Small factories that coat badges with clear resin domes, or glue irregular parts, need a floor-standing, enclosed vision glue dispensing machine for two-component resins. Today they mix by hand, lose resin as it hardens, and get uneven beads. One operator loads trays, starts the cycle and watches. Colleagues behind the machine should see the work but never reach it. Mixed resin sets within minutes, so the machine must clean its own wetted end between jobs. It is rolled into place, then stands firm indoors.

It is a mid-priced product. The maker is a sheet-metal and machining shop for factory automation. 120 machines a year don't repay moulds or press tools, and no machine in the shop can mill a whole welded cabinet frame.

| Target or limit | Value |
|---|---|
| Needle travel | 600 × 450 × 100 mm |
| Speed | 800 mm/s level, 400 mm/s vertical |
| Load on the moving head | 5 kg |
| Repeatability | 0.01 mm; dose and ratio within 2 % |
| Resin | up to 10,000 mPa·s, 1 to 20 g/s, ratio 1:1 to 10:1 |
| Clear area for parts | at least 350 × 400 mm, carrying 300 N |
| Loading | tray comes within 150 mm of the cabinet's front |
| Reserve | at least 20 l of each component |
| Size, screen included | 2.7 m wide, 1.85 m deep, 2.15 m high at most |
| Mass, dry | 700 kg at most |
| Supply | 220 V, 50 Hz, 1200 W at most; air at 0.4 to 0.8 MPa |
| Must fit | VESA 100 screen; G1 filling hoses |
| Guarding | ISO 13855 and ISO 13857 |

# The design

## What the numbers ask

Three cases size the machine.

- **Stopping.** An axis that overruns at 800 mm/s should stop in about 15 mm: 0.8² / (2 × 0.015) = 21 m/s².
- **Thick resin.** At 10,000 mPa·s, pressure limits the flow, not pump speed. I set 26 bar as the working limit.
- **Hands.** The front stays open for loading and the rear must be see-through, so both need guarding.

## Where things move, mix and stand

| Choice | Taken | Alternative at the brief's limits | Why it loses |
|---|---|---|---|
| Level motion | beam over a still tray | tray moves in Y | a 450 mm tray sweeps 900 mm and shakes fresh domes |
| | | jointed arm | with its shoulder 200 mm behind the field, the far corner is √(300² + 650²) = 716 mm away; 0.01 mm there is 0.014 mrad at the shoulder |
| Y drive | one screw, long carriages | a screw at each end | second servo, drive and synchronising |
| Mixing | throwaway static mixer at the needle | mixer in the base | 4.5 m of 7 mm hose holds 170 cm³ of setting resin; the mixer holds about 5 |
| Resin tanks | open stand at the side | inside the base | tank, valve, strainer and hose elbow need about 700 mm; the base has 627 clear |
| Front guard | light curtain | interlocked door | opened and shut for every tray |

## A flat bed on a frame that isn't flat

The base is welded from 50 × 50 × 2.5 tube. It can't be milled whole, so the gantry gets its own bed: 15 mm tooling plate, bought flat, on eight pads with peel-off shims. Two extruded risers stand on it, 960 mm apart. Rail seats and the floor under the screw bearings are milled in one set-up, so screw and nut line up.

Dowel pairs use one reamed hole and one slot. Two round holes made in separate pieces would not match within the dowels' play.

## Keeping the beam square

The beam, with its brackets, Y carriages and X drive, weighs about 25 kg. The X carriage with the Z module adds 10, the Z slide with its head 4, and the tool 5. Only one end is driven. With the head at the far end, a hard stop twists the beam by 25 × 21.3 × 0.48 + 19 × 21.3 × 0.78 = 572 N·m. Guide blocks 198 mm apart on both rails take 572 / (2 × 0.198) = 1.4 kN each. At the 68 mm used on X and Z it would be 4.2 kN, so the Y carriages are 260 mm long.

Each bracket's four M5 screws hold 4 × 6 kN × 0.2 × 71 mm = 340 N·m by friction, against 286. The thrust through the driven bracket uses up that thin margin, so the screws' torque is controlled and two dowels back them up.

## Thrust and speed

A 20 mm lead gives 800 mm/s at 2400 rpm. A 10 mm lead would need 4800, and the servos turn 3000. Z has a 10 mm lead and a brake. Thrust is 2π × 0.9 × torque / lead.

| Axis | Servo | Rated / peak | Hard stop needs |
|---|---|---|---|
| Y | 1.27 N·m | 359 / 1077 N | 44 kg × 21.3 = 937 N |
| X | 0.64 N·m | 181 / 543 N | 19 kg × 21.3 = 405 N |
| Z | 0.64 N·m | 362 / 1086 N | 9 kg × (22.9 + 9.8) = 294 N |

The rotors' own inertia comes on top, so stopping distances must be tested. All axes run on 15 mm profile rails and 16 mm ball screws. Angular-contact bearings fix the motor end, and the other end floats.

## Metering and shutting off

At 150 rpm a 6 cm³ gear pump gives 15 cm³/s, so a pair of them would reach only 16.5 cm³/s at 10:1, short of 20 g/s for ordinary resins. The larger component, from tank A, therefore has an 8 cm³ pump, for 22 cm³/s in all; the smaller one has 6 cm³. At 26 bar the larger pump needs 2.6 × 8 / 2π = 3.3 N·m, and with its relief valve wide open at 30 bar 3 × 8 / 2π = 3.8; a stepper with a 5:1 reducer gives 5. The two speeds set the ratio.

At the head, two 4 mm spools open together. At 0.4 MPa a 25 mm cylinder pushes 196 N, against 78 from the springs, about 20 from the seals and 65 from the resin. If the air fails, the springs shut the valve with 45 N. A rib keeps the components apart until they reach the mixer. Solvent and then air flush both outlets into a waste box on the table.

## Pressurised tanks

Air at up to 3 bar feeds thick resin to the pumps. A tank wall carries 0.3 × 137 / 3 = 14 MPa. The spun bottom is nearly flat: as a clamped plate it would bend at 0.75 × 0.3 × (137 / 3)² = 469 MPa, over twice the yield of 304. Its slight cone helps; how much must be worked out, or the bottom domed. The lid lifts with 0.3 × π × 147.5² = 20.5 kN, or 5.1 kN on each of four M10 swing bolts, so it is 12 mm plate.

## Hands kept out

The curtain resolves 14 mm. For an 80 ms stop, ISO 13855 asks 2000 × 0.08 = 160 mm, and the head keeps 175 away. The drag chain on the beam comes within 80 mm of the rear window, where an open hole would need at least 850. A fixed 5 mm polycarbonate pane therefore overlaps the opening by 35 mm all round. Its screws are reached only from inside the curtain.

With the rear door off, a hand could also reach the 80 × 90 mm cable slot in the bed, well within 850 mm of the moving Y chain. A 3 mm plate under the deck closes it. Leads and hoses pass through two slots in the plate, 7 and 10 mm wide. For 10 mm ISO 13857 asks 80 mm, and the chain's first link is 92 away.

## Pieces and how they are made

| Pieces | Material | Process and what it asks |
|---|---|---|
| Frame, hood and door tubes | S235 | sawn, jig-drilled, welded; square ends |
| Skins, hood, stand, doors | DC01, 1.5 to 3 mm | laser, fold, weld, powder coat |
| Risers, beam, brackets | 6063-T6 | extruded; only seats, floors and feet are milled |
| Bed, table | 6061-T6 plate | laser, drill, ream |
| Carriages, bearing housings | 6061-T6 | milled from block |
| Axis covers, tray, slot guard | 5052-H32 | laser; covers folded, the guard's slots deburred |
| Tanks | 304 | rolled shells, spun bottoms, laser-cut lids |
| Glue valve | 304 | milled and turned; bores open from one end |
| Rear pane | PC | routed dry, then hard-coated all over |
| Electrical plate | DX51D | laser, fold |

Three extrusion dies and two spinning formers are the only shaped tooling. Servos, rails, screws, pumps, drives, camera, PC, ball and solenoid valves, castors and safety parts are bought.

## Leads and hoses

A welded partition with a sealed cable entry separates pumps and hoses from the electrics. The Z motor's leads, two PTFE glue hoses, solvent and air rise through the bed into the Y chain and follow the beam into the X chain. From there the hoses hang in bows that allow Z its travel.

## Building and servicing

Weld and coat the base; slide in pumps, PC and wired panel. Shim the bed, then build the axes. The idle riser is set parallel by running the beam to and fro before it is tightened. Lower the glazed hood, bolt on the stand, hang the tanks, slide the slot guard round leads and hoses, then fit the doors. Both doors lift out, and the mixer comes off with one nut.

## Check against the brief

| Target | Verdict |
|---|---|
| Travel | met: 600 × 450 × 100 mm; the far end of X serves the waste box and needle reference |
| Speed | met: 800 and 400 mm/s at 2400 rpm |
| 5 kg on the head | to be tested: on Y the peak thrust is only 15 % above what the hard stop needs, before the rotors' inertia; if it reaches the buffer, Y needs a stronger servo |
| 0.01 mm; 2 % | to be tested |
| Resin flow | partly missed, see below |
| Parts area, 300 N | met: 420 × 450 mm between hand slots; drawn out, with all of it on a front corner, a guide block carries about 1 kN at most |
| Loading | met: 103 mm from the front, limit 150 |
| Reserve | met: 26 l in each straight wall, against 20 |
| Size | met: about 2.34 × 1.66 × 1.93 m, within 2.7 × 1.85 × 2.15 |
| Mass | estimated 580 kg; to be weighed |
| Power | not shown: ratings of servos, supplies, PC and screen add up to 1390 W against 1200, but not all at once; their joint draw must be worked out and measured, and the drives capped if it is over |
| Air | to be tested: 196 N against 163 at 0.4 MPa, without the cylinder's own friction; if the valve sticks, it needs a larger cylinder |
| VESA 100, G1 | met |
| Guarding | rear window and cable slot met; front to be tested, as it rests on the 80 ms stop; 175 mm allows 87 ms, and beyond that the curtain must move out |
| Cleaning itself | not shown: whether the tank's 3 bar drives 90 ml of solvent through the needle in 3 s, and where its vapour goes, must be worked out, then the flush tried |
| Rolled, then firm | met by the usual rule for choosing castors, that three of the four share the load: 580 / 3 = 193 kg each, rated 250; all four have screw-down feet |
| Mid price | not costed; quotes needed |

Still open:

- At 26 bar the 14G needle passes about 1 g/s of 10,000 mPa·s resin, and 20 g/s only near 500. Thicker resin needs a wider needle. At 10,000 mPa·s and 20 g/s the hoses alone would take about 70 bar even at 1:1, so I ask the buyer: how fast must the thickest resin flow?
- At 1 g/s and 10:1 the smaller pump turns below 1 rpm, where dose errors will show first. If a trial there misses 2 %, that pump must be smaller.
- The lowered needle stands 1.8 mm above the tray, but the Z limit switch trips 3 mm past the stroke. An overrun on Z, or a needle that is too long, can therefore strike the tray. Tripping and stopping take 3 + 3.5 = 6.5 mm, so the needle needs a mount that gives way upward; the model has none yet.
- The flushing solvent crazes bare polycarbonate, and a crazed guard can crack. The pane therefore gets a siloxane hard coat after routing, over its edges and holes too, and is cleaned with soap and water. Whether the coat withstands this solvent is to be tested on coated offcuts.

I won't release the machine until the pane's coat has passed that test, every other open point above is closed and the buyer has answered on the thickest resin. At 26 bar one hose passes at most 10 × 26 / 70 = 3.7 g/s of it. That makes 7 g/s in all at 1:1, but only 3.7 × 11 / 10 = 4 g/s at 10:1, and mixer and needle need part of the pressure too. If the buyer needs more than is then left, hoses, chains and glue valve have to be worked out anew; the model below doesn't have that.

design.py (build123d, millimetres) builds the pieces and their assembly, and ends with product, the parts list, where each made piece names the folder of its shop programs. Part 1 of 5:

FILE: design.py
"""Enclosed two-component vision glue dispenser: cabinet, tank stand, three-axis gantry, metering and controls."""

import math
from collections import defaultdict
from contextlib import contextmanager

from build123d import *


# ---------------------------------------------------------------- cabinet
LENGTH, DEPTH, HEIGHT = 1870, 1410, 1930
SKIRT, DECK = 30, 760  # lower edge and top of the base
SKIN = 1.5
TUBE, TUBE_WALL = 50, 2.5  # base frame
INSET = SKIN + TUBE / 2  # middle of an edge tube, from the outer face
INNER = SKIN + TUBE
RAIL_LENGTH, CROSS_LENGTH = LENGTH - 2 * INNER, DEPTH - 2 * INNER
FRAME_TOP, SILL = DECK - SKIN, SKIRT + TUBE
FLOOR = SILL + SKIN
RIVET_NUT = {4: (6, 9.5, 9), 5: (7, 11, 10), 6: (9, 12.5, 13)}  # hole, length as set, head
RIVET_HEAD, RIVET_CLEAR = {4: 0.8, 5: 1, 6: 1.5}, 16  # an M6 head lies flush in a hole of the skin
VENT_D = 4  # lets the air out of a tube as it is welded shut
DOOR_W, DOOR_H, DOOR_Z, DOOR_GAP, DOOR_DEPTH = 1750, 600, 385, 3, 25
DOOR_RAIL, DOOR_PIN_X, DOOR_PIN_Y, DOOR_PIN_D = 20, 700, 12.5, 6
DOOR_PIN_RISE = DOOR_Z - DOOR_H / 2 + DOOR_GAP - SILL
PULL_X, PULL_Z, PULL_W, PULL_H, PULL_LIP = 500, 605, 120, 55, 5
TAB_LEG, TAB_T, TAB_Y, CATCH_AT = 130, 5, 28, (35, 62)
CASTOR_AT, CASTOR_PITCH, CASTOR_PLATE, CASTOR_PLATE_T = 110, 58, (30, 170), 6
PANEL_POST_Y, PANEL_Z, PANEL_H, PANEL_T, PANEL_SCREW_Z = 355, 390, 520, 2, 230
FAN_AT, FAN_PITCH, INTAKE_AT = (500, 560), 105, (1000, 200)  # y, z on the far side
PARTITION_Y, PARTITION_TOP = 30, 740  # shuts pumps and hoses off from the electrics
ENTRY_AT, ENTRY_WAYS, ENTRY_PITCH, ENTRY_T, ENTRY_SCREWS = (170, 415), (14, 3), 15, 10, 240  # y, z of the sealed cable entry in it
TETHER_X, TETHER_Y = 60, 40  # studs of a door's tether: to either side of the middle, and under the top rail

# ---------------------------------------------------------------- hood
HOOD_DEPTH, HOOD_FLANGE, HOOD_SCREW = 1120, 32, 20
HOOD_SCREW_X, HOOD_SCREW_Y = (-750, 0, 750), (150, 650, 1180)
ROOF = HEIGHT - SKIN
BAR, BAR_WALL = 30, 2  # hood frame
WINDOW_W, WINDOW_H, WINDOW_Z, WINDOW_DEPTH, WINDOW_LIP, WINDOW_CORNER = 1440, 570, 1538, 25, 30, 55
RIM_NUT = 42  # cover nut, from the upper corner of an opening
PANE_T, PANE_EDGE = 5, 20  # clear guard behind the window's lip
PANE_HOLE_D, PANE_SINK = 8.5, 1.5  # wide holes let it grow with heat; their countersinks clear the studs' flanges
PANE_SLOT, PANE_TILT, PANE_LIFT = 7, 3.5, 45  # its foot is let down, tilted, into the slot between lip and long bar
PANE_TOP_STUDS, PANE_STUD_L, PANE_WASHER = 5, 16, (6.4, 18, 1.6)  # M6 weld studs on the back of the lip; ISO 7093 washer
CONSOLE_W, CONSOLE_Y, CONSOLE_TOP, CONSOLE_DROP = 140, 1250, 1255, 190  # the panel slopes at 45 degrees
CONSOLE_LIP = CONSOLE_TOP - CONSOLE_DROP
BUTTON_D, BUTTON_X, BUTTON_AT = 22, 35, 150
BUTTONS = [(-BUTTON_X, BUTTON_AT), (BUTTON_X, BUTTON_AT), (BUTTON_X, BUTTON_AT - 60)]
CONSOLE_HATCH, CONSOLE_HATCH_Z, CONSOLE_HATCH_PITCH = (100, 180), 925, 204  # lets a hand in to the buttons
BROW_X, BROW_REACH, BROW_H = 90, 1630, 65
BROW_LENGTH = 1000
BROW_DEPTH = BROW_REACH - HOOD_DEPTH
LAMP_W, LAMP_D, LAMP_SCREWS = 860, 300, (900, 260)
POST_Y, CHEEK_FOOT = HOOD_DEPTH - BAR / 2, DECK + 2 * SKIN
BLANK_SCREW_X = (LENGTH - 397, LENGTH - 57)  # spare fixing points under the front bar, each shut by a screw
# The light curtain watches the whole opening, 14 over the deck to 15 under the front bar. By ISO 13855 a stop in 80 ms asks for 160 mm; the head keeps 175 away.
CURTAIN_Y, CURTAIN_Z, CURTAIN_L, CURTAIN_W, CURTAIN_PITCH = 1072, 1329, 1120, 28, 540
CURTAIN_BUSHES = [(90, 1010), (LENGTH - 90, 1010)]  # in the deck
BROW_BUSH = (100, 23)  # from the brow's end and from its soffit
LIGHT_X, LIGHT_PITCH, CAMERA_SCREW_X = 330, 420, 27
CAMERA_DROP, CAMERA_L, CAMERA_HOLE_Z = 15, 30, 20  # its screws under the middle of its bar, which leaves 20 for the plug
ARM_Z, ARM_PITCH, ARM_PIVOT, ARM_LENGTH = 1508, 200, (-28, 1100), 150
MONITOR_W, MONITOR_H, MONITOR_AT, VESA = 500, 325, (-222, 1190, 1520), 100

# ---------------------------------------------------------------- tank stand
STAND_W, STAND_R, STAND_T, STAND_TOP_T, STAND_FLANGE = 390, 25, 2, 3, 45
STAND_X, STAND_FLOOR = -STAND_W / 2, 40
STAND_SCREW_Z, LEDGE_SCREW_Y, STAND_LEDGE = (60, 420, 720), (412, 790, 1100), 40  # the top's folded ledge hangs on the base
HATCH_W, HATCH_H, HATCH_Y, HATCH_Z, HATCH_DEPTH, HATCH_LIP, HATCH_CORNER = 1075, 648, 625, 394, 15, 32, 55
HATCH_PIN_X = 415
NICHE, NICHE_Z, NICHE_DEPTH = 300, 225, 75
NICHE_REGULATORS, NICHE_GLAND, NICHE_BUSH = [(-25, 30), (45, 30)], (110, 110), (110, -20)
TANK_REGULATOR_X, TANK_REGULATOR_Z, TANK_BUSH = (-310, -220, -130), 660, (-65, 600)
REGULATOR_SCREWS = [(-14, 50), (14, 50)]
FOOT_AT = [(-300, 150), (-300, DEPTH - 150)]
STAND_HOLE = (-52, 76)
TANK_Y, TANK_D, LID_TOP, TANK_SEAM = (222, 602), 280, 895, 435
TANK_WALL, TANK_BAR = 3, 3  # wall, and the setting of the relief valves
FLUSH_Y, FLUSH_D, FLUSH_LID_TOP, FLUSH_SEAM = 940, 150, 815, 510
TANK_LUGS, FLUSH_LUGS, FLUSH_TURN = (45, 135, 225, 315), (30, 150, 270), -15
LID_T, FLANGE_T, FLANGE_W, LID_RIM = 12, 8, 13, 20
HOOP_T, HOOP_SCREW_R, HOOP_LUGS = 6, 102, (60, 300)  # screws the solvent tank to the stand
PROBE_R = 62  # level probe in the bottom of a resin tank
SWING_OUT, SWING_DROP, EAR_T, EAR_W, EAR_GAP = 32, 40, 3, 45, 13  # swing bolt outside the shell, its pin under the lid's top
PORT_R, FLUSH_PORT_R = 110, 45
DISH_H, DISH_R = 35, 25
SOCKET_DROP, SOCKET_OUT, INLET_REACH = 36, 14, 30  # air socket under the lid's top
LID_CORD, LID_GROOVE = 5, (6.7, 3.8)  # O-ring cord; width and depth of its groove, which is open upward in the flange
G18, G14, G12, G1 = (9.728, 0.907), (13.157, 1.337), (20.955, 1.814), (33.249, 2.309)  # ISO 228 pipe threads
HOSE_Z, SOLVENT_BUSH_Y, SERVICE_AT = 210, 660, (130, 330)  # bushes in the wall between stand and base
FLUSH_VALVE_AT, FLUSH_VALVE_PITCH, FLUSH_COIL_X = (-75, 740), 84, 17  # on the floor of the open stand
BUSH_D, SMALL_BUSH_D = 32, 14

# ---------------------------------------------------------------- linear axes: x along the screw, z up from the floor of the base
X_STROKE, Y_STROKE, Z_STROKE = 600, 450, 100
X_LEAD, Y_LEAD, Z_LEAD = 20, 20, 10
BASE_W, CHANNEL_W, RIB_H, SHOULDER_H, SEAT_T, PROFILE_WALL = 124, 80, 26, 3, 10, 5
SCREW_H, SCREW_D = 32, 16
RAIL_Y, RAIL_W, RAIL_PITCH, RAIL_SEAT = 50, 15, 60, 9.7  # HGR15 rail
BLOCK_H, BLOCK_PITCH, BLOCK_X = 28, 26, 34  # HGH15CA block
BLOCK_TOP = RIB_H + BLOCK_H
CARRIAGE_L, CARRIAGE_W, CARRIAGE_H, CARRIAGE_WEB, GROOVE_W = 130, 140, 28, 12, 108
Y_CARRIAGE_L = 260  # the beam is driven at one end, and blocks far apart hold it square; it stands on the rear half of these carriages
CARRIAGE_LENGTH = {X_STROKE: CARRIAGE_L, Y_STROKE: Y_CARRIAGE_L, Z_STROKE: CARRIAGE_L}
LAND = BLOCK_TOP + CARRIAGE_H
LAND_X, LAND_Y = 34, 62
HOUSING_L, HOUSING_W, HOUSING_H, END_L = 80, 64, 76, 20
FOOT_Y, FOOT_X, FOOT_SEAT, HOUSING_DOWEL_X = 25, (-55, -12), 42, -33
PILOT_D, MOTOR_PITCH, MOTOR_W, MOTOR_FLANGE, SHAFT_D, SHAFT_L = 50, 49.5, 60, 8, 14, 30  # 60 mm servo face, four M5 on a 70 circle
COUPLING_BORE, COUPLING_DEPTH, COUPLING_X, COUPLING_L = 36, 58, -67, 32
THRUST, TAIL = (12, 28, 8), (10, 26, 8)  # bearings 7001 and 6000
CAP_W, CAP_T, CAP_PITCH = 38, 6, 28
SPACER_L, LOCKNUT_H, THRUST_PROUD = 8, 5.4, 0.4  # the bearing pair stands proud of its housing, so that the cap clamps it
TAIL_X, TAIL_FLOAT = 4, 1  # the tail bearing lies inside the end block, with room for the screw to grow
NUT_D, NUT_PITCH, NUT_BLOCK_L, NUT_BLOCK_W, NUT_BLOCK_SCREWS = 28, 26.9, 40, 52, (24, 40)  # DIN 69051 nut, 38 circle
BUFFER_L, BUFFER_H = 9, 60
# A switch trips 3 past the stroke. From full speed X and Y then stop in 15 and Z in 3.5, short of the buffer.
SWITCH_TRIP, OVERTRAVEL = 3, {X_STROKE: 20, Y_STROKE: 20, Z_STROKE: 8}
HOME = {stroke: CARRIAGE_LENGTH[stroke] / 2 + BUFFER_L + over for stroke, over in OVERTRAVEL.items()}  # middle of the carriage from the housing, at the motor's end of the stroke
STOCK, FLOOR_SEAT = 1, 66  # what is milled off the extrusions: under their feet, and along the floor on which the screw's bearings stand
COVER_W, COVER_T, COVER_H, COVER_SCREW_Y = 104, 1.2, 9, 12
SWITCH_H, SWITCH_PITCH, FLAG_W, FLAG_T, FLAG_PITCH, FLAG_H = -5, 19, 30, 2.5, 18, 60
FORK_SLOT = (CARRIAGE_W - BASE_W + FLAG_T) / 2  # middle of the flag, from the switch's foot
DOWEL_D, DOWEL_L = 6, 16
DOWEL_SEAT = DOWEL_L / 2 + 1  # depth of the blind hole or slot that takes a dowel's free end
SLOT_L, SLOT_PLAY, SLOT_BAND = {DOWEL_D: 8, 3: 4}, 0.03, 0.015  # the second dowel of a pair stands in a slot, and sets only the angle
RISER_H, RISER_FOOT_W, RISER_FOOT_T, RISER_SCREW_Y = 110, 160, 10, 71
RISER_SCREW_X, RISER_DOWEL_X = (0, 250, 500, 750), (30, 720)
BEAM_DEPTH, BEAM_BACK = 60, 8
BRACKET_H, BRACKET_L, BRACKET_T, BRACKET_SCREWS = 200, 120, 15, (90, 70)
BRACKET_CELL, BRACKET_WALL = 65, 10  # a closed cell under the beam keeps it from yawing
Z_BASE_T = 12

# ---------------------------------------------------------------- gantry in the cabinet
GANTRY_X, GANTRY_SPAN, SADDLE_Y = 1050, 960, 165
RISER_X = (GANTRY_X - GANTRY_SPAN / 2, GANTRY_X + GANTRY_SPAN / 2)
PARTITION_X = RISER_X[0] - TUBE / 2 - SKIN
PAD, PAD_T, PAD_Y, SHIM_T = (38, 60), 8, (130, 430, 730, 1020), 2  # each shim is peeled until the bed lies level
BED_X, BED_Y, BED_T = (330, 1650), (40, 1055), 15  # tooling plate, bought flat
BED = FRAME_TOP + PAD_T + SHIM_T + BED_T
Y_FLOOR = BED + RISER_H
BEAM_Y, BEAM_Z = SADDLE_Y - CARRIAGE_L / 2 + BRACKET_T, 1110
BEAM_LENGTH = GANTRY_SPAN + CARRIAGE_W
HEAD_X = GANTRY_X + X_STROKE / 2
X_FLOOR = BEAM_Y + BEAM_DEPTH
Z_FLOOR, Z_TOP = X_FLOOR + LAND + Z_BASE_T, 1180
CHAIN_W, CHAIN_H, CHAIN_PITCH, CHAIN_SIDE, CHAIN_END, CHAIN_SCREWS = 70, 35, 56, 6, 45, (32, 30)  # screws: behind the pivot, and apart
CHAIN_STEP, CHAIN_FOOT = 30, 20  # degrees that a link bends; pivot above the foot of an end bracket
CHAIN_RISE = CHAIN_PITCH / math.tan(math.radians(CHAIN_STEP / 2))  # from the lower run to the upper
Y_CHAIN_X, Y_CHAIN_FIXED, Y_CHAIN_RUNS = 405, 505, (1, 5)  # first pivot; straight links below and above the bend
X_CHAIN_Y, X_CHAIN_FIXED, X_CHAIN_RUNS = BEAM_Y + BEAM_DEPTH / 2, 1026, (7, 1)
Y_CHAIN_MOVING = Y_CHAIN_FIXED + (Y_CHAIN_RUNS[0] - Y_CHAIN_RUNS[1] - 1) * CHAIN_PITCH
X_CHAIN_MOVING = X_CHAIN_FIXED + (X_CHAIN_RUNS[0] - X_CHAIN_RUNS[1] - 1) * CHAIN_PITCH
TROUGH_T, TROUGH_Y, ARM_T = 3, (450, 850), 5
MAST_W, MAST_T, MAST_SCREWS, MAST_SCREW_X = 100, 5, (-65, -25), 36
SOLENOID_Z, SOLENOID_PITCH = 1310, 30
CABLE_SLOT, MOTOR_BUSH = (Y_CHAIN_X, 390, 80, 90), (450, 940)  # in bed and deck
SLOT_GUARD, SLOT_GUARD_SCREWS, SLOT_GUARD_GAPS = (132, 120, 3), (112, 80), [(-12, 10), (12, 7)]  # gaps: place and width, one for each row of leads and hoses
DECK_BUSHES = [(90, 90), (90, 1310), (LENGTH - 90, 1310), (90, 1180)]

# ---------------------------------------------------------------- head: z up from the valve's lower face
HEAD_PLATE_T, HEAD_PLATE_BELOW, HEAD_PLATE_ABOVE, HEAD_PLATE_W = 10, 46, 212, 60
SPANNER_WINDOW, SPANNER_Z = (64, 30), 39  # behind the mixer's nut
VALVE_W, VALVE_D, VALVE_RISE = 56, 32, 60  # its lower face above the middle of the Z carriage
VALVE_SCREWS, CYLINDER_SCREWS = [(-20, 8), (20, 8)], [(-19, 141), (19, 141)]
# Each spool opens downward. As it shuts, its head runs 3 up into the lower O-ring and sucks 35 mm3 back out of the needle.
SPOOL_X, SPOOL_D, SPOOL_FOOT, SPOOL_HEAD, WAIST_D, WAIST_L, SPOOL_CONE, VALVE_STROKE = 4.5, 4, 28, 6, 2.4, 8, 2, 10
SEAL_CORD, SEAL_D, SEAL_ROOM = 2, 7.4, 2.5  # the O-rings are squeezed by 15 %
BORE_FLOOR, CAGE_L, CAGE_BORE, CAGE_HOLE_D = 12, 18, 5.7, 3  # two cages in each bore, with an O-ring on top of each
CAGE_Z = (BORE_FLOOR, BORE_FLOOR + CAGE_L + SEAL_ROOM)
SOLVENT_Z, INLET_Z, VALVE_H = CAGE_Z[0] + CAGE_L / 2, CAGE_Z[1] + CAGE_L / 2, CAGE_Z[1] + CAGE_L + SEAL_ROOM
INLET_BORE, SOLVENT_BORE = 4, 5  # the solvent's port meets a hole of the cage however that is turned
GLAND_T, GLAND_SCREW_Y, GLAND_PINS, GLAND_PIN_SEAT = 6, 11, [(-9, -11), (9, 11)], 3.5
OUTLET_X, OUTLET_D, RIB_W = 3.25, 3.5, 2  # the rib keeps resin and hardener apart until they are in the mixer
MIXER_THREAD, NOSE_ROOT, NOSE_L, SPIGOT_END, RIB_END, SPIGOT_R, SPIGOT_TAPER = (22, 1.5), 19.6, 15, 22, 26, 7.2, 0.1  # lengths under the valve's lower face
MIXER_RIM, MIXER_BELL, MIXER_L, MIXER_D, NEEDLE_L = 16, 12.5, 180.7, 9.4, 32  # 30-element bell mixer
LUER = (7.8, 2.5)  # ISO 80369-7 lock thread, round a 6 % cone
MIXER_NUT, NUT_TOP, NUT_FLOOR, JACKET_D, JACKET_WALL, JACKET_L = 27, 3, 12, 12, 1.2, 147  # the nut is drawn up with a spanner, to 3 N m
YOKE_Z, YOKE, JOINT_L, CYLINDER_Z, CYLINDER_L, CYLINDER_W, CYLINDER_BORE = 76, (50, 16, 22), 16, 118, 45, 50, 25
SPRING_X, SPRING_D, SPRING_WIRE, SPRING_COILS, SPRING_FREE, SPRING_L = 16, 12, 1.2, 10, 46, 32  # the two shut the valve with 45 N when the air fails
SPOOL_TOP, SPOOL_THREAD, TOMMY_D = YOKE_Z - SPOOL_FOOT + 6, 9, 1.5  # from the spool's foot
TOMMY_Z = SPOOL_TOP - SPOOL_THREAD - 2.75
NEEDLE_TIP = -MIXER_RIM - MIXER_L - NEEDLE_L  # at the end of Z it stands 1.8 above the tray
NEEDLE_Y = Z_FLOOR + LAND + HEAD_PLATE_T + VALVE_D / 2

# ---------------------------------------------------------------- table, which is drawn out by hand to be loaded: x and y from the middle of the tray
TABLE_X, WORK_Y, TABLE_STROKE = 1010, NEEDLE_Y + Y_STROKE / 2, 480
TABLE_SIDES, TABLE_ENDS, TABLE_T, TABLE_PULL = (-290, 410), (-282, 318), 12, (120, 24)
TABLE_RAIL_X, TABLE_RAIL_Y, TABLE_SPAN, TABLE_BLOCK_Y = 170, -292, 740, (-252, -72)
STOP_L, STOP_BAR, STOP_PITCH, MAGNET_H, MAGNET_L, DOG_Y = 44, 20, 28, 13, TAB_Y - SKIN, -252  # the dog under the table meets a magnet at each end
SENSOR_AT, SENSOR_L, SENSOR_W, SENSOR_SCREWS = (-STOP_L / 2 - 2, DOG_Y), 36, 18, [(-24, -5.25), (-24, 5.25)]  # sees the dog when the table is in
TRAY, TRAY_PINS, TRAY_PIN_D, HAND_SLOT, HAND_SLOT_X = (500, 450, 4), [(-235, 140), (235, 140)], 8, (24, 100), 222  # the camera takes its bearings from the pins
FINGER_WINDOW, FINGER_WINDOW_X = (70, 120), 235  # in the table, under each hand slot
WASTE, WASTE_HOLE_Y = (100, 300, 38, 20), -118  # width, length, depth under the table's top, height above it; the needle dips into the lid's hole
WASTE_AT, REFERENCE_AT, REFERENCE_H = (HEAD_X - TABLE_X, NEEDLE_Y - WORK_Y - WASTE_HOLE_Y), (HEAD_X - TABLE_X, 138), 32

# ---------------------------------------------------------------- metering and controls
PUMP_X, PUMP_PLATE_X, PUMP_PLATE_W, PUMP_PLATE_T, PUMP_PITCH, PUMP_PILOT, PUMP_L = 230, (10, 470), 96, 10, 46, 30, 52
PUMP_TUBE_X = (INSET, 450)
PUMP_PLATE_SCREWS = [(x, y) for x in PUMP_TUBE_X for y in (-38, 38)]
GUARD, GUARD_X, GUARD_PITCH = (58, 38), -50, 48  # over the coupling's window
PC_AT, PC_SCREWS = (1050, 1100), (330, 200)
DIN_AT, DIN_LENGTH, DIN_SCREWS = (-190, 150), 520, (-245, 245)
SERVO_DRIVE_X, STEPPER_DRIVE_X, DRIVE_Y, SERVO_DRIVE_PITCH, STEPPER_DRIVE_PITCH = (-120, -20, 80), (-380, -290), -130, 160, 130
PLUG_Y = {"motor": -48, "supply": -24, "STO": 0, "encoder": 24, "bus": 48}  # on the front of a drive
BOARD_AT, BOARD, BOARD_SCREWS, STANDOFF_H = (290, 150), (180, 100, 2.4), (170, 90), 8
INPUTS = ("X home", "X limit", "Y home", "Y limit", "Z home", "Z limit", "pressure A", "pressure B", "level A", "level B", "air", "table", "start 1", "start 2", "key", "safety")
SAFE_OUTPUTS = ("brake", "solenoid", "solvent", "purge")  # their leads run through the safety relay
OUTPUTS = (*SAFE_OUTPUTS, "light 1", "light 2", "lamp", "fan")
INPUT_ROW, OUTPUT_ROW = (-71.25, 9.5, 42), (-43.5, 15, -42)  # first socket, pitch, y
BOARD_SUPPLY, BOARD_LINK = (-67, -42), (0, 0)
EARTH_AT, KEYBOARD_AT = (-440, 30), (420, 1300)
BASE_EARTH, STAND_EARTH, BED_EARTH, HOOD_EARTH, DOOR_EARTH_X, LUG_T, LUG_L = (760, 200), (-90, 125), (380, 990), (SKIN + BAR, 81), 250, 0.8, 18
CLINCH_D = 5.4  # hole for an M4 self-clinching nut

CORE = {3: 2.5, 4: 3.3, 5: 4.2, 6: 5, 8: 6.8, 10: 8.5, 12: 10.2, G18[0]: 8.8, G14[0]: 11.8, G12[0]: 19.15}
CLEAR = {3: 3.4, 4: 4.5, 5: 5.5, 6: 6.6, 8: 9}
EAST, WEST, FRONT, BACK, UP, DOWN = (1, 0, 0), (-1, 0, 0), (0, 1, 0), (0, -1, 0), (0, 0, 1), (0, 0, -1)
FROM_BASE = (Align.CENTER, Align.CENTER, Align.MIN)
SIDES = (-1, 1)
CUT = Mode.SUBTRACT


# ================================================================ features
def grid(a, b, x=0, y=0):
    """The corners of a rectangular pattern."""
    return [(x + i * a / 2, y + k * b / 2) for i in SIDES for k in SIDES]


def level(spots, z):
    return [(x, y, z) for x, y in spots]


def block(x0, x1, y0, y1, z0, z1, mode=Mode.ADD):
    with Locations((min(x0, x1), min(y0, y1), min(z0, z1))):
        Box(abs(x1 - x0), abs(y1 - y0), abs(z1 - z0), align=Align.MIN, mode=mode)


def boss(spots, way, d, length, mode=Mode.ADD):
    with Locations(*[Plane(p, z_dir=way) for p in spots]):
        Cylinder(d / 2, length, align=FROM_BASE, mode=mode)


def holes(spots, way, d, depth):
    boss(spots, way, d, depth, CUT)


def tapped(spots, way, d, depth):
    """Blind threads, drilled four pitches deeper."""
    holes(spots, way, d, depth)
    holes(spots, way, CORE[d], depth + round(4 * (d - CORE[d])))


def lead_in(spots, way, d, size=0.5):
    with Locations(*[Plane(p, z_dir=way) for p in spots]):
        Cone(d / 2 + size, d / 2, size, align=FROM_BASE, mode=CUT)


def hole_and_slot(spots, way, d, depth):
    """For a pair of dowels: a reamed hole at the first spot, and at the second a slot that points to it."""
    hole, slot = (Vector(p) for p in spots)
    holes([hole], way, d, depth)
    extrude(oblong(SLOT_L[d], d + SLOT_PLAY, Plane(slot, x_dir=slot - hole, z_dir=way)), depth, way, mode=CUT)


def countersunk(spots, way, d, depth):
    """For an ISO 10642 head."""
    holes(spots, way, CLEAR[d], depth)
    lead_in(spots, way, CLEAR[d], 1.12 * d - CLEAR[d] / 2)


def outline(points, plane=Plane.XY):
    """A closed sketch; a third number rounds that corner."""
    with BuildSketch(plane) as sketch:
        Polygon(*[p[:2] for p in points], align=None)
        for x, y, r in (p for p in points if len(p) > 2):
            fillet(sketch.vertices().sort_by_distance((x, y, 0))[0], r)
    return sketch.sketch


def rectangle(w, h, r=0, at=(0, 0), plane=Plane.XY):
    with BuildSketch(plane) as sketch:
        with Locations(at):
            RectangleRounded(w, h, r) if r else Rectangle(w, h)
    return sketch.sketch


def oblong(length, width, plane):
    with BuildSketch(plane) as sketch:
        SlotOverall(length, width)
    return sketch.sketch


def hexagon(across, plane=Plane.XY):
    with BuildSketch(plane) as sketch:
        RegularPolygon(across / 2, 6, major_radius=False)
    return sketch.sketch


def box_section(size, wall, plane):
    with BuildSketch(plane) as sketch:
        RectangleRounded(size, size, 2 * wall)
        RectangleRounded(size - 2 * wall, size - 2 * wall, wall, mode=CUT)
    return sketch.sketch


def half_section(points):
    """Radius and height of a round piece, to revolve about Z."""
    return outline(points, Plane.XZ)


def folded(points, t, plane):
    """The section of a folded sheet that lies to the left of the points. Inside radius t, or a point's third number."""
    path = [Vector(p[:2]) for p in points]
    ways = [(b - a).normalized() for a, b in zip(path, path[1:])]
    lefts = [Vector(-w.Y, w.X) for w in ways]
    near, far = [tuple(points[0][:2])], [tuple(path[0] + lefts[0] * t)[:2]]
    for k in range(1, len(path) - 1):
        r = points[k][2] if len(points[k]) > 2 else t
        turns_left = ways[k - 1].cross(ways[k]).Z > 0
        mitre = (lefts[k - 1] + lefts[k]) * (t / (1 + lefts[k - 1].dot(lefts[k])))
        near.append((path[k].X, path[k].Y, r + t * turns_left))
        far.append((*tuple(path[k] + mitre)[:2], r + t * (not turns_left)))
    return outline(near + [tuple(points[-1][:2]), tuple(path[-1] + lefts[-1] * t)[:2]] + far[::-1], plane)


def across_x(x):
    """Sketch plane with y and z as its axes."""
    return Plane.YZ.offset(x)


def across_y(y):
    """Sketch plane with x and z as its axes."""
    return Plane.XZ.offset(-y)


def pan(w, h, depth, t):
    """A tray on z = 0, folded up on all four sides."""
    for size, run, plane, way in ((w, h, across_y, FRONT), (h, w, across_x, EAST)):
        extrude(folded([(-size / 2, depth), (-size / 2, 0), (size / 2, 0), (size / 2, depth)], t, plane(2 * t - run / 2)), run - 4 * t, way)


# ================================================================ base
def make_corner_post():
    with BuildPart() as post:
        extrude(box_section(TUBE, TUBE_WALL, Plane.XY), FRAME_TOP - SKIRT, UP)
    return post.part


def make_stand_post():
    with BuildPart() as post:
        add(make_corner_post())
        holes([(-TUBE / 2, 0, z - SKIRT) for z in STAND_SCREW_Z], EAST, RIVET_NUT[6][0], TUBE_WALL)
    return post.part


def make_panel_post():
    with BuildPart() as post:
        extrude(box_section(TUBE, TUBE_WALL, Plane.XY), FRAME_TOP - TUBE - SILL, UP)
        holes([(0, -TUBE / 2, PANEL_Z - SILL + s * PANEL_SCREW_Z) for s in SIDES], FRONT, RIVET_NUT[6][0], TUBE_WALL)
    return post.part


def make_sill_rail():
    with BuildPart() as rail:
        extrude(box_section(TUBE, TUBE_WALL, across_x(-RAIL_LENGTH / 2)), RAIL_LENGTH, EAST)
        holes([(s * DOOR_PIN_X, DOOR_PIN_Y - INSET, TUBE / 2) for s in SIDES], DOWN, DOOR_PIN_D + 2, TUBE_WALL)
    return rail.part


def make_top_rail():
    with BuildPart() as rail:
        extrude(box_section(TUBE, TUBE_WALL, across_x(-RAIL_LENGTH / 2)), RAIL_LENGTH, EAST)
        holes([(x, HOOD_SCREW - INSET, TUBE / 2) for x in HOOD_SCREW_X], DOWN, RIVET_NUT[6][0], TUBE_WALL)
    return rail.part


def cross_tube(spots, d):
    with BuildPart() as tube:
        extrude(box_section(TUBE, TUBE_WALL, across_y(-CROSS_LENGTH / 2)), CROSS_LENGTH, FRONT)
        holes([(x, y - DEPTH / 2, TUBE / 2) for x, y in spots], DOWN, d, TUBE_WALL)
    return tube.part


def make_floor_tube():
    return cross_tube([(0, DEPTH / 2)], VENT_D)


def make_pump_tube():
    return cross_tube([(0, y + dy) for y in TANK_Y for _, dy in PUMP_PLATE_SCREWS[:2]], RIVET_NUT[6][0])


def make_hood_tube():
    return cross_tube([(0, y) for y in HOOD_SCREW_Y], RIVET_NUT[6][0])


def ledge_screws(x):
    return [(x, y, FRAME_TOP - TUBE / 2) for y in LEDGE_SCREW_Y]


def make_stand_tube():
    with BuildPart() as tube:
        add(make_hood_tube())
        holes([(-TUBE / 2, y - DEPTH / 2, 0) for y in LEDGE_SCREW_Y], EAST, RIVET_NUT[6][0], TUBE_WALL)
    return tube.part


def make_bed_tube():
    return cross_tube([(0, y) for y in PAD_Y], CLEAR[8])


def make_castor_plate():
    a, b = CASTOR_PLATE
    notch = INNER + 1.5
    with BuildPart() as plate:
        extrude(outline([(notch, a), (b, a), (b, b, 10), (a, b), (a, notch), (notch, notch, 3)]), CASTOR_PLATE_T, UP)
        holes(level(grid(CASTOR_PITCH, CASTOR_PITCH, CASTOR_AT, CASTOR_AT), 0), UP, 6, CASTOR_PLATE_T)
    return plate.part


def floor_nuts():
    return grid(*PC_SCREWS, *PC_AT)


def pump_screws():
    return [(x, y + dy) for y in TANK_Y for x, dy in PUMP_PLATE_SCREWS]


def make_floor_pan():
    corner = CASTOR_PLATE[1] + 8
    with BuildPart() as floor:
        with BuildSketch():
            with Locations((LENGTH / 2, DEPTH / 2)):
                Rectangle(LENGTH - 2 * corner, DEPTH - 2 * CASTOR_PLATE[0])
                Rectangle(LENGTH - 20, DEPTH - 2 * corner)
            with Locations(*[(x, PANEL_POST_Y) for x in RISER_X]):
                RectangleRounded(TUBE + 10, TUBE + 10, 3, mode=CUT)
        extrude(amount=SKIN)
        holes(level(pump_screws(), 0), UP, RIVET_CLEAR, SKIN)
        holes(level(floor_nuts(), 0), UP, CLINCH_D, SKIN)
        holes(level([BASE_EARTH], 0), UP, 5, SKIN)
    return floor.part


def entry_screws():
    return [(s * ENTRY_SCREWS / 2, 0) for s in SIDES]


def make_partition():
    """Its foot is welded to the floor in one run, so that no leak gets past it."""
    ledge, step = INNER + 3.5, FRAME_TOP - TUBE - 3.5
    half = [(PARTITION_Y, FLOOR), (PARTITION_Y, step), (ledge, step, 3), (ledge, PARTITION_TOP)]
    with BuildPart() as wall:
        extrude(outline(half + [(DEPTH - y, *rest) for y, *rest in half[::-1]], Plane.YZ), SKIN, EAST)
        extrude(rectangle(*[ways * ENTRY_PITCH + 4 for ways in ENTRY_WAYS], 3, ENTRY_AT, Plane.YZ), SKIN, EAST, mode=CUT)
        holes([(0, ENTRY_AT[0] + y, ENTRY_AT[1]) for y, _ in entry_screws()], EAST, CLINCH_D, SKIN)
    return wall.part


def hood_screws():
    return [(LENGTH / 2 + x, HOOD_SCREW) for x in HOOD_SCREW_X] + [(x, y) for x in (INSET, LENGTH - INSET) for y in HOOD_SCREW_Y]


def make_deck():
    x, y, w, h = CABLE_SLOT
    with BuildPart() as deck:
        with BuildSketch():
            Rectangle(LENGTH, DEPTH, align=Align.MIN)
            with Locations(*[(px, py) for px in RISER_X for py in PAD_Y]):
                RectangleRounded(PAD[0] + 10, PAD[1] + 10, 3, mode=CUT)
            with Locations((x, y)):
                RectangleRounded(w + 10, h + 10, 15, mode=CUT)
        extrude(amount=SKIN)
        holes(level(hood_screws(), 0), UP, RIVET_CLEAR, SKIN)
        holes(level(DECK_BUSHES + [MOTOR_BUSH], 0), UP, BUSH_D, SKIN)
        holes(level(CURTAIN_BUSHES, 0), UP, SMALL_BUSH_D, SKIN)
        holes(level(grid(*SLOT_GUARD_SCREWS, x, y), 0), UP, CLINCH_D, SKIN)
    return deck.part


def make_slot_guard():
    """Keeps hands out of the cable slot. Leads and hoses slip into its gaps from the side, and the deck covers the gaps' open ends."""
    w, h, t = SLOT_GUARD
    with BuildPart() as guard:
        extrude(rectangle(w, h, 5), t, UP)
        for y, gap in SLOT_GUARD_GAPS:
            block(-28, w / 2, y - gap / 2, y + gap / 2, 0, t, CUT)
        holes(level(grid(*SLOT_GUARD_SCREWS), 0), UP, CLEAR[4], t)
    return guard.part


def make_door_skin():
    with BuildPart() as skin:
        with BuildSketch(Plane.XZ):
            with Locations((0, (SKIRT + FRAME_TOP) / 2)):
                Rectangle(LENGTH, FRAME_TOP - SKIRT)
            with Locations((0, DOOR_Z)):
                RectangleRounded(DOOR_W, DOOR_H, 2, mode=CUT)
        extrude(amount=-SKIN)
    return skin.part


def wall_bushes():
    return [(y, HOSE_Z) for y in (*TANK_Y, SOLVENT_BUSH_Y)] + [SERVICE_AT]


def stand_screws(x):
    return [(x, y, z) for y in (INSET, DEPTH - INSET) for z in STAND_SCREW_Z]


def side_skin():
    return rectangle(DEPTH - 2 * SKIN, FRAME_TOP - SKIRT, at=(DEPTH / 2, (SKIRT + FRAME_TOP) / 2), plane=Plane.YZ)


def make_stand_side_skin():
    with BuildPart() as skin:
        extrude(side_skin(), SKIN, EAST)
        holes(stand_screws(0) + ledge_screws(0), EAST, RIVET_CLEAR, SKIN)
        holes([(0, y, z) for y, z in wall_bushes()], EAST, BUSH_D, SKIN)
    return skin.part


def make_fan_side_skin():
    with BuildPart() as skin:
        extrude(side_skin(), SKIN, EAST)
        with BuildSketch(Plane.YZ):
            with Locations(FAN_AT, INTAKE_AT):
                with GridLocations(0, 10, 1, 9):
                    SlotOverall(90, 6)
        extrude(amount=SKIN, mode=CUT)
        holes([(0, y, z) for y, z in grid(FAN_PITCH, FAN_PITCH, *FAN_AT)], EAST, CLEAR[4], SKIN)
    return skin.part


def make_catch_tab():
    with BuildPart() as tab:
        extrude(outline([(0, 0), (TAB_LEG, 0), (TAB_LEG, -12), (12, -TAB_LEG), (0, -TAB_LEG)], Plane.XZ), TAB_T / 2, FRONT, both=True)
        holes([(CATCH_AT[0], -TAB_T / 2, -CATCH_AT[1])], FRONT, 5, TAB_T)
    return tab.part


def make_bed_pad():
    with BuildPart() as pad:
        extrude(rectangle(*PAD, 4), PAD_T, UP)
        holes([(0, 0, 0)], UP, 8, PAD_T)
    return pad.part


def make_door():
    w, h = DOOR_W - 2 * DOOR_GAP, DOOR_H - 2 * DOOR_GAP
    with BuildPart() as door:
        extrude(folded([(-w / 2, DOOR_DEPTH), (-w / 2, 0), (w / 2, 0), (w / 2, DOOR_DEPTH)], SKIN, across_y(-h / 2)), h, FRONT)
        for s in SIDES:
            extrude(rectangle(PULL_W - 2 * PULL_LIP, PULL_H - 2 * PULL_LIP, 2, (s * PULL_X, PULL_Z - DOOR_Z)), SKIN, UP, mode=CUT)
    return door.part


def make_door_rail():
    """Stiffens a long edge of a door. The lower one takes the pins; in the upper one their holes are vents."""
    length = DOOR_W - 2 * DOOR_GAP - 4 * SKIN
    with BuildPart() as rail:
        extrude(box_section(DOOR_RAIL, SKIN, across_x(-length / 2)), length, EAST)
        holes([(s * DOOR_PIN_X, DOOR_PIN_Y - SKIN - DOOR_RAIL / 2, -DOOR_RAIL / 2) for s in SIDES], UP, DOOR_PIN_D + 0.2, SKIN)
    return rail.part


def make_door_pin():
    r, top = DOOR_PIN_D / 2, DOOR_PIN_RISE + SKIN + 1
    with BuildPart() as pin:
        revolve(half_section([(0, -6), (r - 1, -6), (r, -5), (r, 0), (6, 0), (6, DOOR_PIN_RISE), (r, DOOR_PIN_RISE), (r, top - 0.5), (r - 0.5, top), (0, top)]))
    return pin.part


def riser_frames():
    """The driven riser has its motor at the front; the idle one is turned end for end."""
    middle = SADDLE_Y + carriage_shift(Y_STROKE)
    return (Plane((RISER_X[0], middle + Y_STROKE + HOME[Y_STROKE], Y_FLOOR), x_dir=BACK, z_dir=UP),
            Plane((RISER_X[1], middle - HOME[Y_STROKE], Y_FLOOR), x_dir=FRONT, z_dir=UP))


def riser_screws():
    return [(x, s * RISER_SCREW_Y) for x in RISER_SCREW_X for s in SIDES]


def riser_dowels():
    return [(x, -RISER_SCREW_Y) for x in RISER_DOWEL_X]


def on_bed(spots):
    return [tuple(frame.from_local_coords(p))[:2] for frame in riser_frames() for p in spots]


def bed_dowels():
    """Only the driven riser is dowelled. The idle one is set parallel by running the beam to and fro, and then tightened."""
    return on_bed(riser_dowels())[:len(RISER_DOWEL_X)]


def trough_screws():
    return [(Y_CHAIN_X + s * CHAIN_SCREWS[1] / 2, Y_CHAIN_FIXED - CHAIN_SCREWS[0]) for s in SIDES] + [(Y_CHAIN_X, TROUGH_Y[1] - 12)]


def under_table(spots):
    return [(TABLE_X + x, WORK_Y + y) for x, y in spots]


def table_rail_screws():
    return under_table([(s * TABLE_RAIL_X, TABLE_RAIL_Y + y) for s in SIDES for y in rail_holes(TABLE_SPAN)])


def table_stops():
    """Where the rear and the front stop stand."""
    return DOG_Y - STOP_BAR - MAGNET_L, DOG_Y + TABLE_STROKE + STOP_BAR + MAGNET_L


def stop_screws(*rows):
    return [(s * STOP_PITCH / 2, y) for y in rows for s in SIDES]


def sensor_screws():
    return under_table([(SENSOR_AT[0] + x, SENSOR_AT[1] + y) for x, y in SENSOR_SCREWS])


def make_bed():
    x, y, w, h = CABLE_SLOT
    pads = [(px, py) for px in RISER_X for py in PAD_Y]
    with BuildPart() as bed:
        with BuildSketch():
            with Locations((sum(BED_X) / 2, sum(BED_Y) / 2)):
                RectangleRounded(BED_X[1] - BED_X[0], BED_Y[1] - BED_Y[0], 15)
            with Locations((x, y)):
                RectangleRounded(w, h, 15, mode=CUT)
        extrude(amount=-BED_T)
        holes(level([MOTOR_BUSH], 0), DOWN, BUSH_D + 10, BED_T)
        countersunk(level(pads, 0), DOWN, 8, BED_T)
        holes(level(on_bed(riser_screws()), 0), DOWN, 6, BED_T)
        holes(level(trough_screws() + [BED_EARTH] + under_table(stop_screws(*table_stops())), 0), DOWN, 5, BED_T)
        tapped(level(table_rail_screws(), 0), DOWN, 4, 9)
        tapped(level(sensor_screws(), 0), DOWN, 3, 9)
        holes(level(bed_dowels(), 0), DOWN, DOWEL_D, BED_T)
    return bed.part


def table_blocks():
    return [(s * TABLE_RAIL_X, y) for s in SIDES for y in TABLE_BLOCK_Y]


def table_screws():
    return [p for spot in table_blocks() for p in grid(BLOCK_PITCH, BLOCK_PITCH, *spot)]


def make_work_table():
    with BuildPart() as table:
        with BuildSketch():
            with Locations((sum(TABLE_SIDES) / 2, sum(TABLE_ENDS) / 2)):
                RectangleRounded(TABLE_SIDES[1] - TABLE_SIDES[0], TABLE_ENDS[1] - TABLE_ENDS[0], 10)
            with Locations(*[(s * FINGER_WINDOW_X, 0) for s in SIDES]):
                RectangleRounded(*FINGER_WINDOW, 10, mode=CUT)
            with Locations(WASTE_AT):
                RectangleRounded(WASTE[0] + 1, WASTE[1] + 1, 10, mode=CUT)
            with Locations((0, TABLE_ENDS[1] - 26)):
                SlotOverall(*TABLE_PULL, mode=CUT)
        extrude(amount=TABLE_T)
        countersunk(level(table_screws(), TABLE_T), DOWN, 4, TABLE_T)
        holes(level(stop_screws(DOG_Y), 0), UP, 5, TABLE_T)
        holes(level(TRAY_PINS + [REFERENCE_AT], 0), UP, DOWEL_D, TABLE_T)
    return table.part


def make_table_stop():
    """Two stand on the bed and carry the magnets; the third hangs under the table as its dog."""
    with BuildPart() as stop:
        extrude(rectangle(STOP_L, STOP_BAR), STOP_BAR, UP)
        holes(level(stop_screws(0), 0), UP, CLEAR[5], STOP_BAR)
        holes([(0, STOP_BAR / 2, MAGNET_H)], BACK, 5, STOP_BAR)
    return stop.part


def make_tray():
    w, h, t = TRAY
    with BuildPart() as tray:
        with BuildSketch():
            RectangleRounded(w, h, 10)
            with Locations(TRAY_PINS[0]):
                Circle(TRAY_PIN_D / 2 + 0.15, mode=CUT)
            with Locations(TRAY_PINS[1]):
                SlotOverall(TRAY_PIN_D + 3, TRAY_PIN_D + 0.3, mode=CUT)
            with Locations(*[(s * HAND_SLOT_X, 0) for s in SIDES]):
                SlotOverall(*HAND_SLOT[::-1], rotation=90, mode=CUT)
        extrude(amount=t)
    return tray.part


def make_needle_reference():
    with BuildPart() as pin:
        revolve(half_section([(0, -10), (2.4, -10), (3, -9.4), (3, -2), (2.3, -2), (2.3, 0), (10, 0), (10, REFERENCE_H - 9), (1, REFERENCE_H), (0, REFERENCE_H)]))
    return pin.part


# ================================================================ hood
def make_hood_rear_wall():
    run = LENGTH - 2 * (HOOD_FLANGE + 10)
    with BuildPart() as wall:
        block(0, LENGTH, 0, SKIN, DECK + 2 * SKIN, ROOF)
        extrude(folded([(0, DECK + 20), (0, DECK), (HOOD_FLANGE, DECK)], SKIN, across_x((LENGTH - run) / 2)), run, EAST)
        extrude(rectangle(WINDOW_W, WINDOW_H, 1, (LENGTH / 2, WINDOW_Z), Plane.XZ), SKIN, FRONT, mode=CUT)
        holes([(LENGTH / 2 + x, HOOD_SCREW, DECK) for x in HOOD_SCREW_X], UP, 8, SKIN)
    return wall.part


def hood_side():
    foot = DECK + 2 * SKIN
    with BuildPart() as side:
        extrude(outline([(SKIN, foot), (DEPTH, foot), (DEPTH, CONSOLE_LIP), (CONSOLE_Y + CONSOLE_DROP, CONSOLE_LIP, 2), (CONSOLE_Y, CONSOLE_TOP),
                         (HOOD_DEPTH, CONSOLE_TOP, 2), (HOOD_DEPTH, ROOF), (SKIN, ROOF)], Plane.YZ), SKIN, EAST)
        extrude(folded([(0, DECK + 20), (0, DECK), (HOOD_FLANGE + 8, DECK)], SKIN, across_y(2 * SKIN)), CONSOLE_Y - 4 * SKIN, FRONT)
        holes([(INSET, y, DECK) for y in HOOD_SCREW_Y], UP, 8, SKIN)
    return side.part


def arm_screws(x):
    return [(x, POST_Y, ARM_Z + s * ARM_PITCH / 2) for s in SIDES]


def make_hood_monitor_side():
    with BuildPart() as side:
        add(hood_side())
        holes(arm_screws(0), EAST, RIVET_NUT[5][2] + 2, SKIN)
    return side.part


def make_hood_far_side():
    with BuildPart() as side:
        add(hood_side())
        mirror(about=Plane.YZ, mode=Mode.REPLACE)
    return side.part


def make_roof():
    with BuildPart() as roof:
        extrude(rectangle(LENGTH, HOOD_DEPTH), SKIN, UP)
    return roof.part


def rim_nuts(w, h):
    return [(s * (w / 2 - RIM_NUT), h / 2 - RIM_NUT) for s in SIDES]


def rim(w, h, depth, lip, corner):
    """The recess behind an opening: a shallow pan whose floor is cut away to a lip with two corner tabs."""
    a, b = w / 2 - lip, h / 2 - lip
    with BuildPart() as frame:
        pan(w + 2 * SKIN, h + 2 * SKIN, depth + SKIN, SKIN)
        extrude(outline([(-a, -b, 2), (a, -b, 2), (a, b - corner), (a - corner, b), (corner - a, b), (-a, b - corner)]), SKIN, UP, mode=CUT)
        holes(level(rim_nuts(w, h), 0), UP, 8.7, SKIN)
    return frame.part


def make_window_rim():
    return rim(WINDOW_W, WINDOW_H, WINDOW_DEPTH, WINDOW_LIP, WINDOW_CORNER)


def pane_studs():
    """On the middle of the lip: along the top, evenly between the corner nuts, and one on each side."""
    pitch = (WINDOW_W - 2 * RIM_NUT) / (PANE_TOP_STUDS + 1)
    top = [((k - (PANE_TOP_STUDS - 1) / 2) * pitch, (WINDOW_H - WINDOW_LIP) / 2) for k in range(PANE_TOP_STUDS)]
    return top + [(s * (WINDOW_W - WINDOW_LIP) / 2, 0) for s in SIDES]

def pane_holes():
    return pane_studs() + rim_nuts(WINDOW_W, WINDOW_H)


def make_window_pane():
    """z = 0 lies on the lip. It is hard-coated after routing, edges and holes too."""
    with BuildPart() as pane:
        extrude(rectangle(WINDOW_W - WINDOW_LIP + 2 * PANE_EDGE, WINDOW_H - WINDOW_LIP + 2 * PANE_EDGE, 10), PANE_T, UP)
        holes(level(pane_holes(), 0), UP, PANE_HOLE_D, PANE_T)
        lead_in(level(pane_holes(), 0), UP, PANE_HOLE_D, PANE_SINK)
    return pane.part


def hood_bar(length):
    with BuildPart() as bar:
        extrude(box_section(BAR, BAR_WALL, Plane.XY), length, UP)
    return bar.part


def make_ledge_bar():
    return hood_bar(CONSOLE_Y - SKIN)


def make_roof_bar():
    return hood_bar(HOOD_DEPTH - BAR - SKIN)


def make_long_bar():
    return hood_bar(LENGTH - 2 * SKIN)


def make_front_bar():
    """Its +y side looks down."""
    with BuildPart() as bar:
        add(make_long_bar())
        holes([(0, BAR / 2, x - SKIN) for x in BLANK_SCREW_X], BACK, RIVET_NUT[5][0], BAR_WALL)
    return bar.part


def curtain_screws():
    """Their heights: the lowest is in the cheek post, the others in the hood post."""
    return [CURTAIN_Z + k * CURTAIN_PITCH for k in (-1, 0, 1)]


def make_hood_post():
    with BuildPart() as post:
        add(hood_bar(ROOF - BAR - CONSOLE_TOP))
        holes([(-BAR / 2, 0, ARM_Z - CONSOLE_TOP + s * ARM_PITCH / 2) for s in SIDES], EAST, RIVET_NUT[5][0], BAR_WALL)
        holes([(BAR / 2, 0, z - CONSOLE_TOP) for z in curtain_screws()[1:]], WEST, RIVET_NUT[4][0], BAR_WALL)
    return post.part


def make_cheek_post():
    """Carries the hood post on down to the deck"""
    with BuildPart() as post:
        add(hood_bar(CONSOLE_TOP - BAR - CHEEK_FOOT))
        holes([(BAR / 2, 0, curtain_screws()[0] - CHEEK_FOOT)], WEST, RIVET_NUT[4][0], BAR_WALL)
    return post.part


def light_screws():
    return [GANTRY_X + s * LIGHT_X + k * LIGHT_PITCH / 2 for s in SIDES for k in SIDES]


def camera_bar_screws():
    return light_screws() + [GANTRY_X + s * CAMERA_SCREW_X for s in SIDES]


def make_camera_bar():
    with BuildPart() as bar:
        extrude(box_section(BAR, BAR_WALL, across_x(SKIN + BAR)), LENGTH - 2 * (SKIN + BAR), EAST)
        holes([(x, BAR / 2, 0) for x in camera_bar_screws()], BACK, RIVET_NUT[4][0], BAR_WALL)
    return bar.part


def make_console_box():
    """Rear, inner and front wall of the console on the monitor's side."""
    with BuildPart() as box:
        extrude(folded([(SKIN, CONSOLE_Y), (CONSOLE_W, CONSOLE_Y), (CONSOLE_W, CONSOLE_Y + 4)], SKIN, Plane.XY.offset(DECK)), CONSOLE_TOP - 4 - DECK, UP)
        extrude(folded([(CONSOLE_W, CONSOLE_Y + 4), (CONSOLE_W, DEPTH), (SKIN, DEPTH)], SKIN, Plane.XY.offset(DECK)), CONSOLE_LIP - DECK, UP)
        extrude(outline([(CONSOLE_Y + 4, CONSOLE_LIP), (DEPTH - 2 * SKIN, CONSOLE_LIP), (DEPTH - 2 * SKIN, CONSOLE_LIP + 2), (CONSOLE_Y + CONSOLE_DROP - 2, CONSOLE_LIP + 2),
                         (CONSOLE_Y + 4, CONSOLE_TOP - 4)], across_x(CONSOLE_W)), SKIN, WEST)
        extrude(rectangle(*CONSOLE_HATCH, 6, (CONSOLE_W / 2, CONSOLE_HATCH_Z), across_y(DEPTH)), SKIN, BACK, mode=CUT)
        holes([(CONSOLE_W / 2, DEPTH, CONSOLE_HATCH_Z + s * CONSOLE_HATCH_PITCH / 2) for s in SIDES], BACK, CLINCH_D, SKIN)
    return box.part


def make_far_console_box():
    with BuildPart() as box:
        add(make_console_box())
        mirror(about=Plane.YZ, mode=Mode.REPLACE)
    return box.part


def make_console_cover():
    with BuildPart() as cover_:
        extrude(rectangle(CONSOLE_HATCH[0] + 20, CONSOLE_HATCH_PITCH + 20, 6), SKIN, UP)
        holes([(0, s * CONSOLE_HATCH_PITCH / 2, 0) for s in SIDES], UP, CLEAR[4], SKIN)
    return cover_.part


def make_console_panel():
    """Lies on z = 0 with y down the slope; its lower edge is folded back under the lip."""
    slope, w = CONSOLE_DROP * math.sqrt(2), CONSOLE_W - 2 * SKIN
    back = (CONSOLE_Y + CONSOLE_DROP - DEPTH + SKIN) / math.sqrt(2)
    with BuildPart() as panel:
        extrude(folded([(slope - back, -back), (slope, 0), (3, 0)], SKIN, across_x(-w / 2)), w, EAST)
        holes(level(BUTTONS, 0), DOWN, BUTTON_D + 0.4, SKIN)
    return panel.part


def make_brow():
    with BuildPart() as brow:
        pan(BROW_LENGTH, BROW_DEPTH, BROW_H, SKIN)
        holes([(BROW_BUSH[0] - BROW_LENGTH / 2, BROW_DEPTH / 2, BROW_H - BROW_BUSH[1])], BACK, SMALL_BUSH_D, SKIN)
    return brow.part


def make_brow_soffit():
    with BuildPart() as soffit:
        with BuildSketch():
            RectangleRounded(BROW_LENGTH - 2 * SKIN, BROW_DEPTH - 2 * SKIN, 2)
            RectangleRounded(LAMP_W + 2, LAMP_D + 2, 3, mode=CUT)
        extrude(amount=SKIN)
        holes(level(grid(*LAMP_SCREWS), 0), UP, CLINCH_D, SKIN)
    return soffit.part


def make_camera_mount():
    with BuildPart() as mount:
        extrude(rectangle(70, 24 + CAMERA_DROP, 3, (0, -CAMERA_DROP / 2)), 12, UP)
        holes([(s * CAMERA_SCREW_X, 0, 0) for s in SIDES], UP, CLEAR[4], 12)
        holes([(s * 10, -CAMERA_DROP, 0) for s in SIDES], UP, CLEAR[3], 12)
        holes([(s * 10, -CAMERA_DROP, 0) for s in SIDES], UP, 6.5, 7)
    return mount.part


# ================================================================ tank stand
def stand_plan(inset, edge):
    return outline([(edge, inset), (edge, DEPTH - inset), (inset - STAND_W, DEPTH - inset, STAND_R - inset), (inset - STAND_W, inset, STAND_R - inset)])


def regulator_screws(spots):
    return [(x + dx, y + dy) for x, y in spots for dx, dy in REGULATOR_SCREWS]


def make_stand_wrap():
    r = STAND_R - STAND_T
    with BuildPart() as wrap:
        extrude(folded([(0, DEPTH - STAND_FLANGE), (0, DEPTH), (-STAND_W, DEPTH, r), (-STAND_W, 0, r), (0, 0), (0, STAND_FLANGE)], STAND_T, Plane.XY.offset(SKIRT)),
                DECK - STAND_TOP_T - SKIRT, UP)
        extrude(rectangle(HATCH_W, HATCH_H, 1, (HATCH_Y, HATCH_Z), across_x(-STAND_W)), STAND_T, EAST, mode=CUT)
        extrude(rectangle(NICHE, NICHE, 1, (STAND_X, NICHE_Z), Plane.XZ), STAND_T, FRONT, mode=CUT)
        holes(stand_screws(0), WEST, 8, STAND_T)
        holes([(x, DEPTH, z) for x, z in regulator_screws([(x, TANK_REGULATOR_Z) for x in TANK_REGULATOR_X])], BACK, CLINCH_D, STAND_T)
        holes([(TANK_BUSH[0], DEPTH, TANK_BUSH[1])], BACK, BUSH_D, STAND_T)
    return wrap.part


def air_holes():
    """For the air tube of each tank."""
    out = SOCKET_OUT + INLET_REACH / 2
    beside = Vector(-INLET_REACH - 24, FLUSH_D / 2 + out).rotate(Axis.Z, FLUSH_TURN)
    return [(STAND_X, y + TANK_D / 2 + out) for y in TANK_Y] + [(round(STAND_X + beside.X), round(FLUSH_Y + beside.Y))]


def hoop_screws():
    spots = [Vector(HOOP_SCREW_R, 0).rotate(Axis.Z, turn + FLUSH_TURN) for turn in HOOP_LUGS]
    return [(STAND_X + p.X, FLUSH_Y + p.Y) for p in spots]


def flush_valve_screws():
    return [(FLUSH_VALVE_AT[0] + s * FLUSH_VALVE_PITCH / 2, FLUSH_VALVE_AT[1]) for s in SIDES]


def make_stand_top():
    t = STAND_TOP_T
    with BuildPart() as top:
        extrude(stand_plan(0, -2 * t), t, DOWN)
        extrude(folded([(0, -STAND_LEDGE), (0, 0), (-20, 0)], t, across_y(STAND_FLANGE + 5)), DEPTH - 2 * (STAND_FLANGE + 5), FRONT)
        holes([(STAND_X, y, 0) for y in TANK_Y], DOWN, TANK_D + 5, t)
        holes([(STAND_X, FLUSH_Y, 0)], DOWN, FLUSH_D + 5, t)
        holes(level(hoop_screws(), 0), DOWN, 8.7, t)
        holes([(x, y, z - DECK) for x, y, z in ledge_screws(0)], WEST, 8, t)
        holes(level([STAND_HOLE] + air_holes(), 0), DOWN, SMALL_BUSH_D, t)
    return top.part


def make_stand_floor():
    t, edge = STAND_T, -5
    with BuildPart() as floor:
        extrude(stand_plan(t, edge - 2 * t), t, UP)
        extrude(folded([(edge - 20, 0), (edge, 0), (edge, 25)], t, across_y(STAND_FLANGE + 5)), DEPTH - 2 * (STAND_FLANGE + 5), FRONT)
        holes(level(FOOT_AT, 0), UP, 14, t)
        holes(level([STAND_EARTH], 0), UP, 5, t)
        holes(level(flush_valve_screws(), 0), UP, CLINCH_D, t)
    return floor.part


def make_hatch_rim():
    with BuildPart() as frame:
        add(rim(HATCH_W, HATCH_H, HATCH_DEPTH, HATCH_LIP, HATCH_CORNER))
        holes([(s * HATCH_PIN_X, -HATCH_H / 2, 10) for s in SIDES], BACK, 6.5, SKIN)
    return frame.part


def make_niche():
    with BuildPart() as niche:
        pan(NICHE + 2 * STAND_T, NICHE + 2 * STAND_T, NICHE_DEPTH + STAND_T, STAND_T)
        holes(level(regulator_screws(NICHE_REGULATORS), 0), UP, CLINCH_D, STAND_T)
        holes(level([NICHE_GLAND], 0), UP, 20.4, STAND_T)
        holes(level([NICHE_BUSH], 0), UP, BUSH_D, STAND_T)
    return niche.part


def make_foot_boss():
    with BuildPart() as foot:
        revolve(half_section([(6, 0), (15, 0), (15, 14), (14, 15), (6, 15)]))
    return foot.part


# ================================================================ tanks: z = 0 at the top of the lid
SHELL_TOP = -LID_T - FLANGE_T
AIR_SOCKET_D, OUTLET_SOCKET_D, OUTLET_L = 20, 30, 24


def shell(d, height):
    with BuildPart() as tank:
        with BuildSketch(Plane.XY.offset(SHELL_TOP)):
            Circle(d / 2)
            Circle(d / 2 - TANK_WALL, mode=CUT)
        extrude(amount=-SHELL_TOP - height)
        holes([(0, d / 2 + 1, -SOCKET_DROP)], BACK, AIR_SOCKET_D + 0.2, 10)
    return tank.part


def make_tank_shell():
    return shell(TANK_D, LID_TOP - TANK_SEAM)


def make_flush_shell():
    return shell(FLUSH_D, FLUSH_LID_TOP - FLUSH_SEAM)
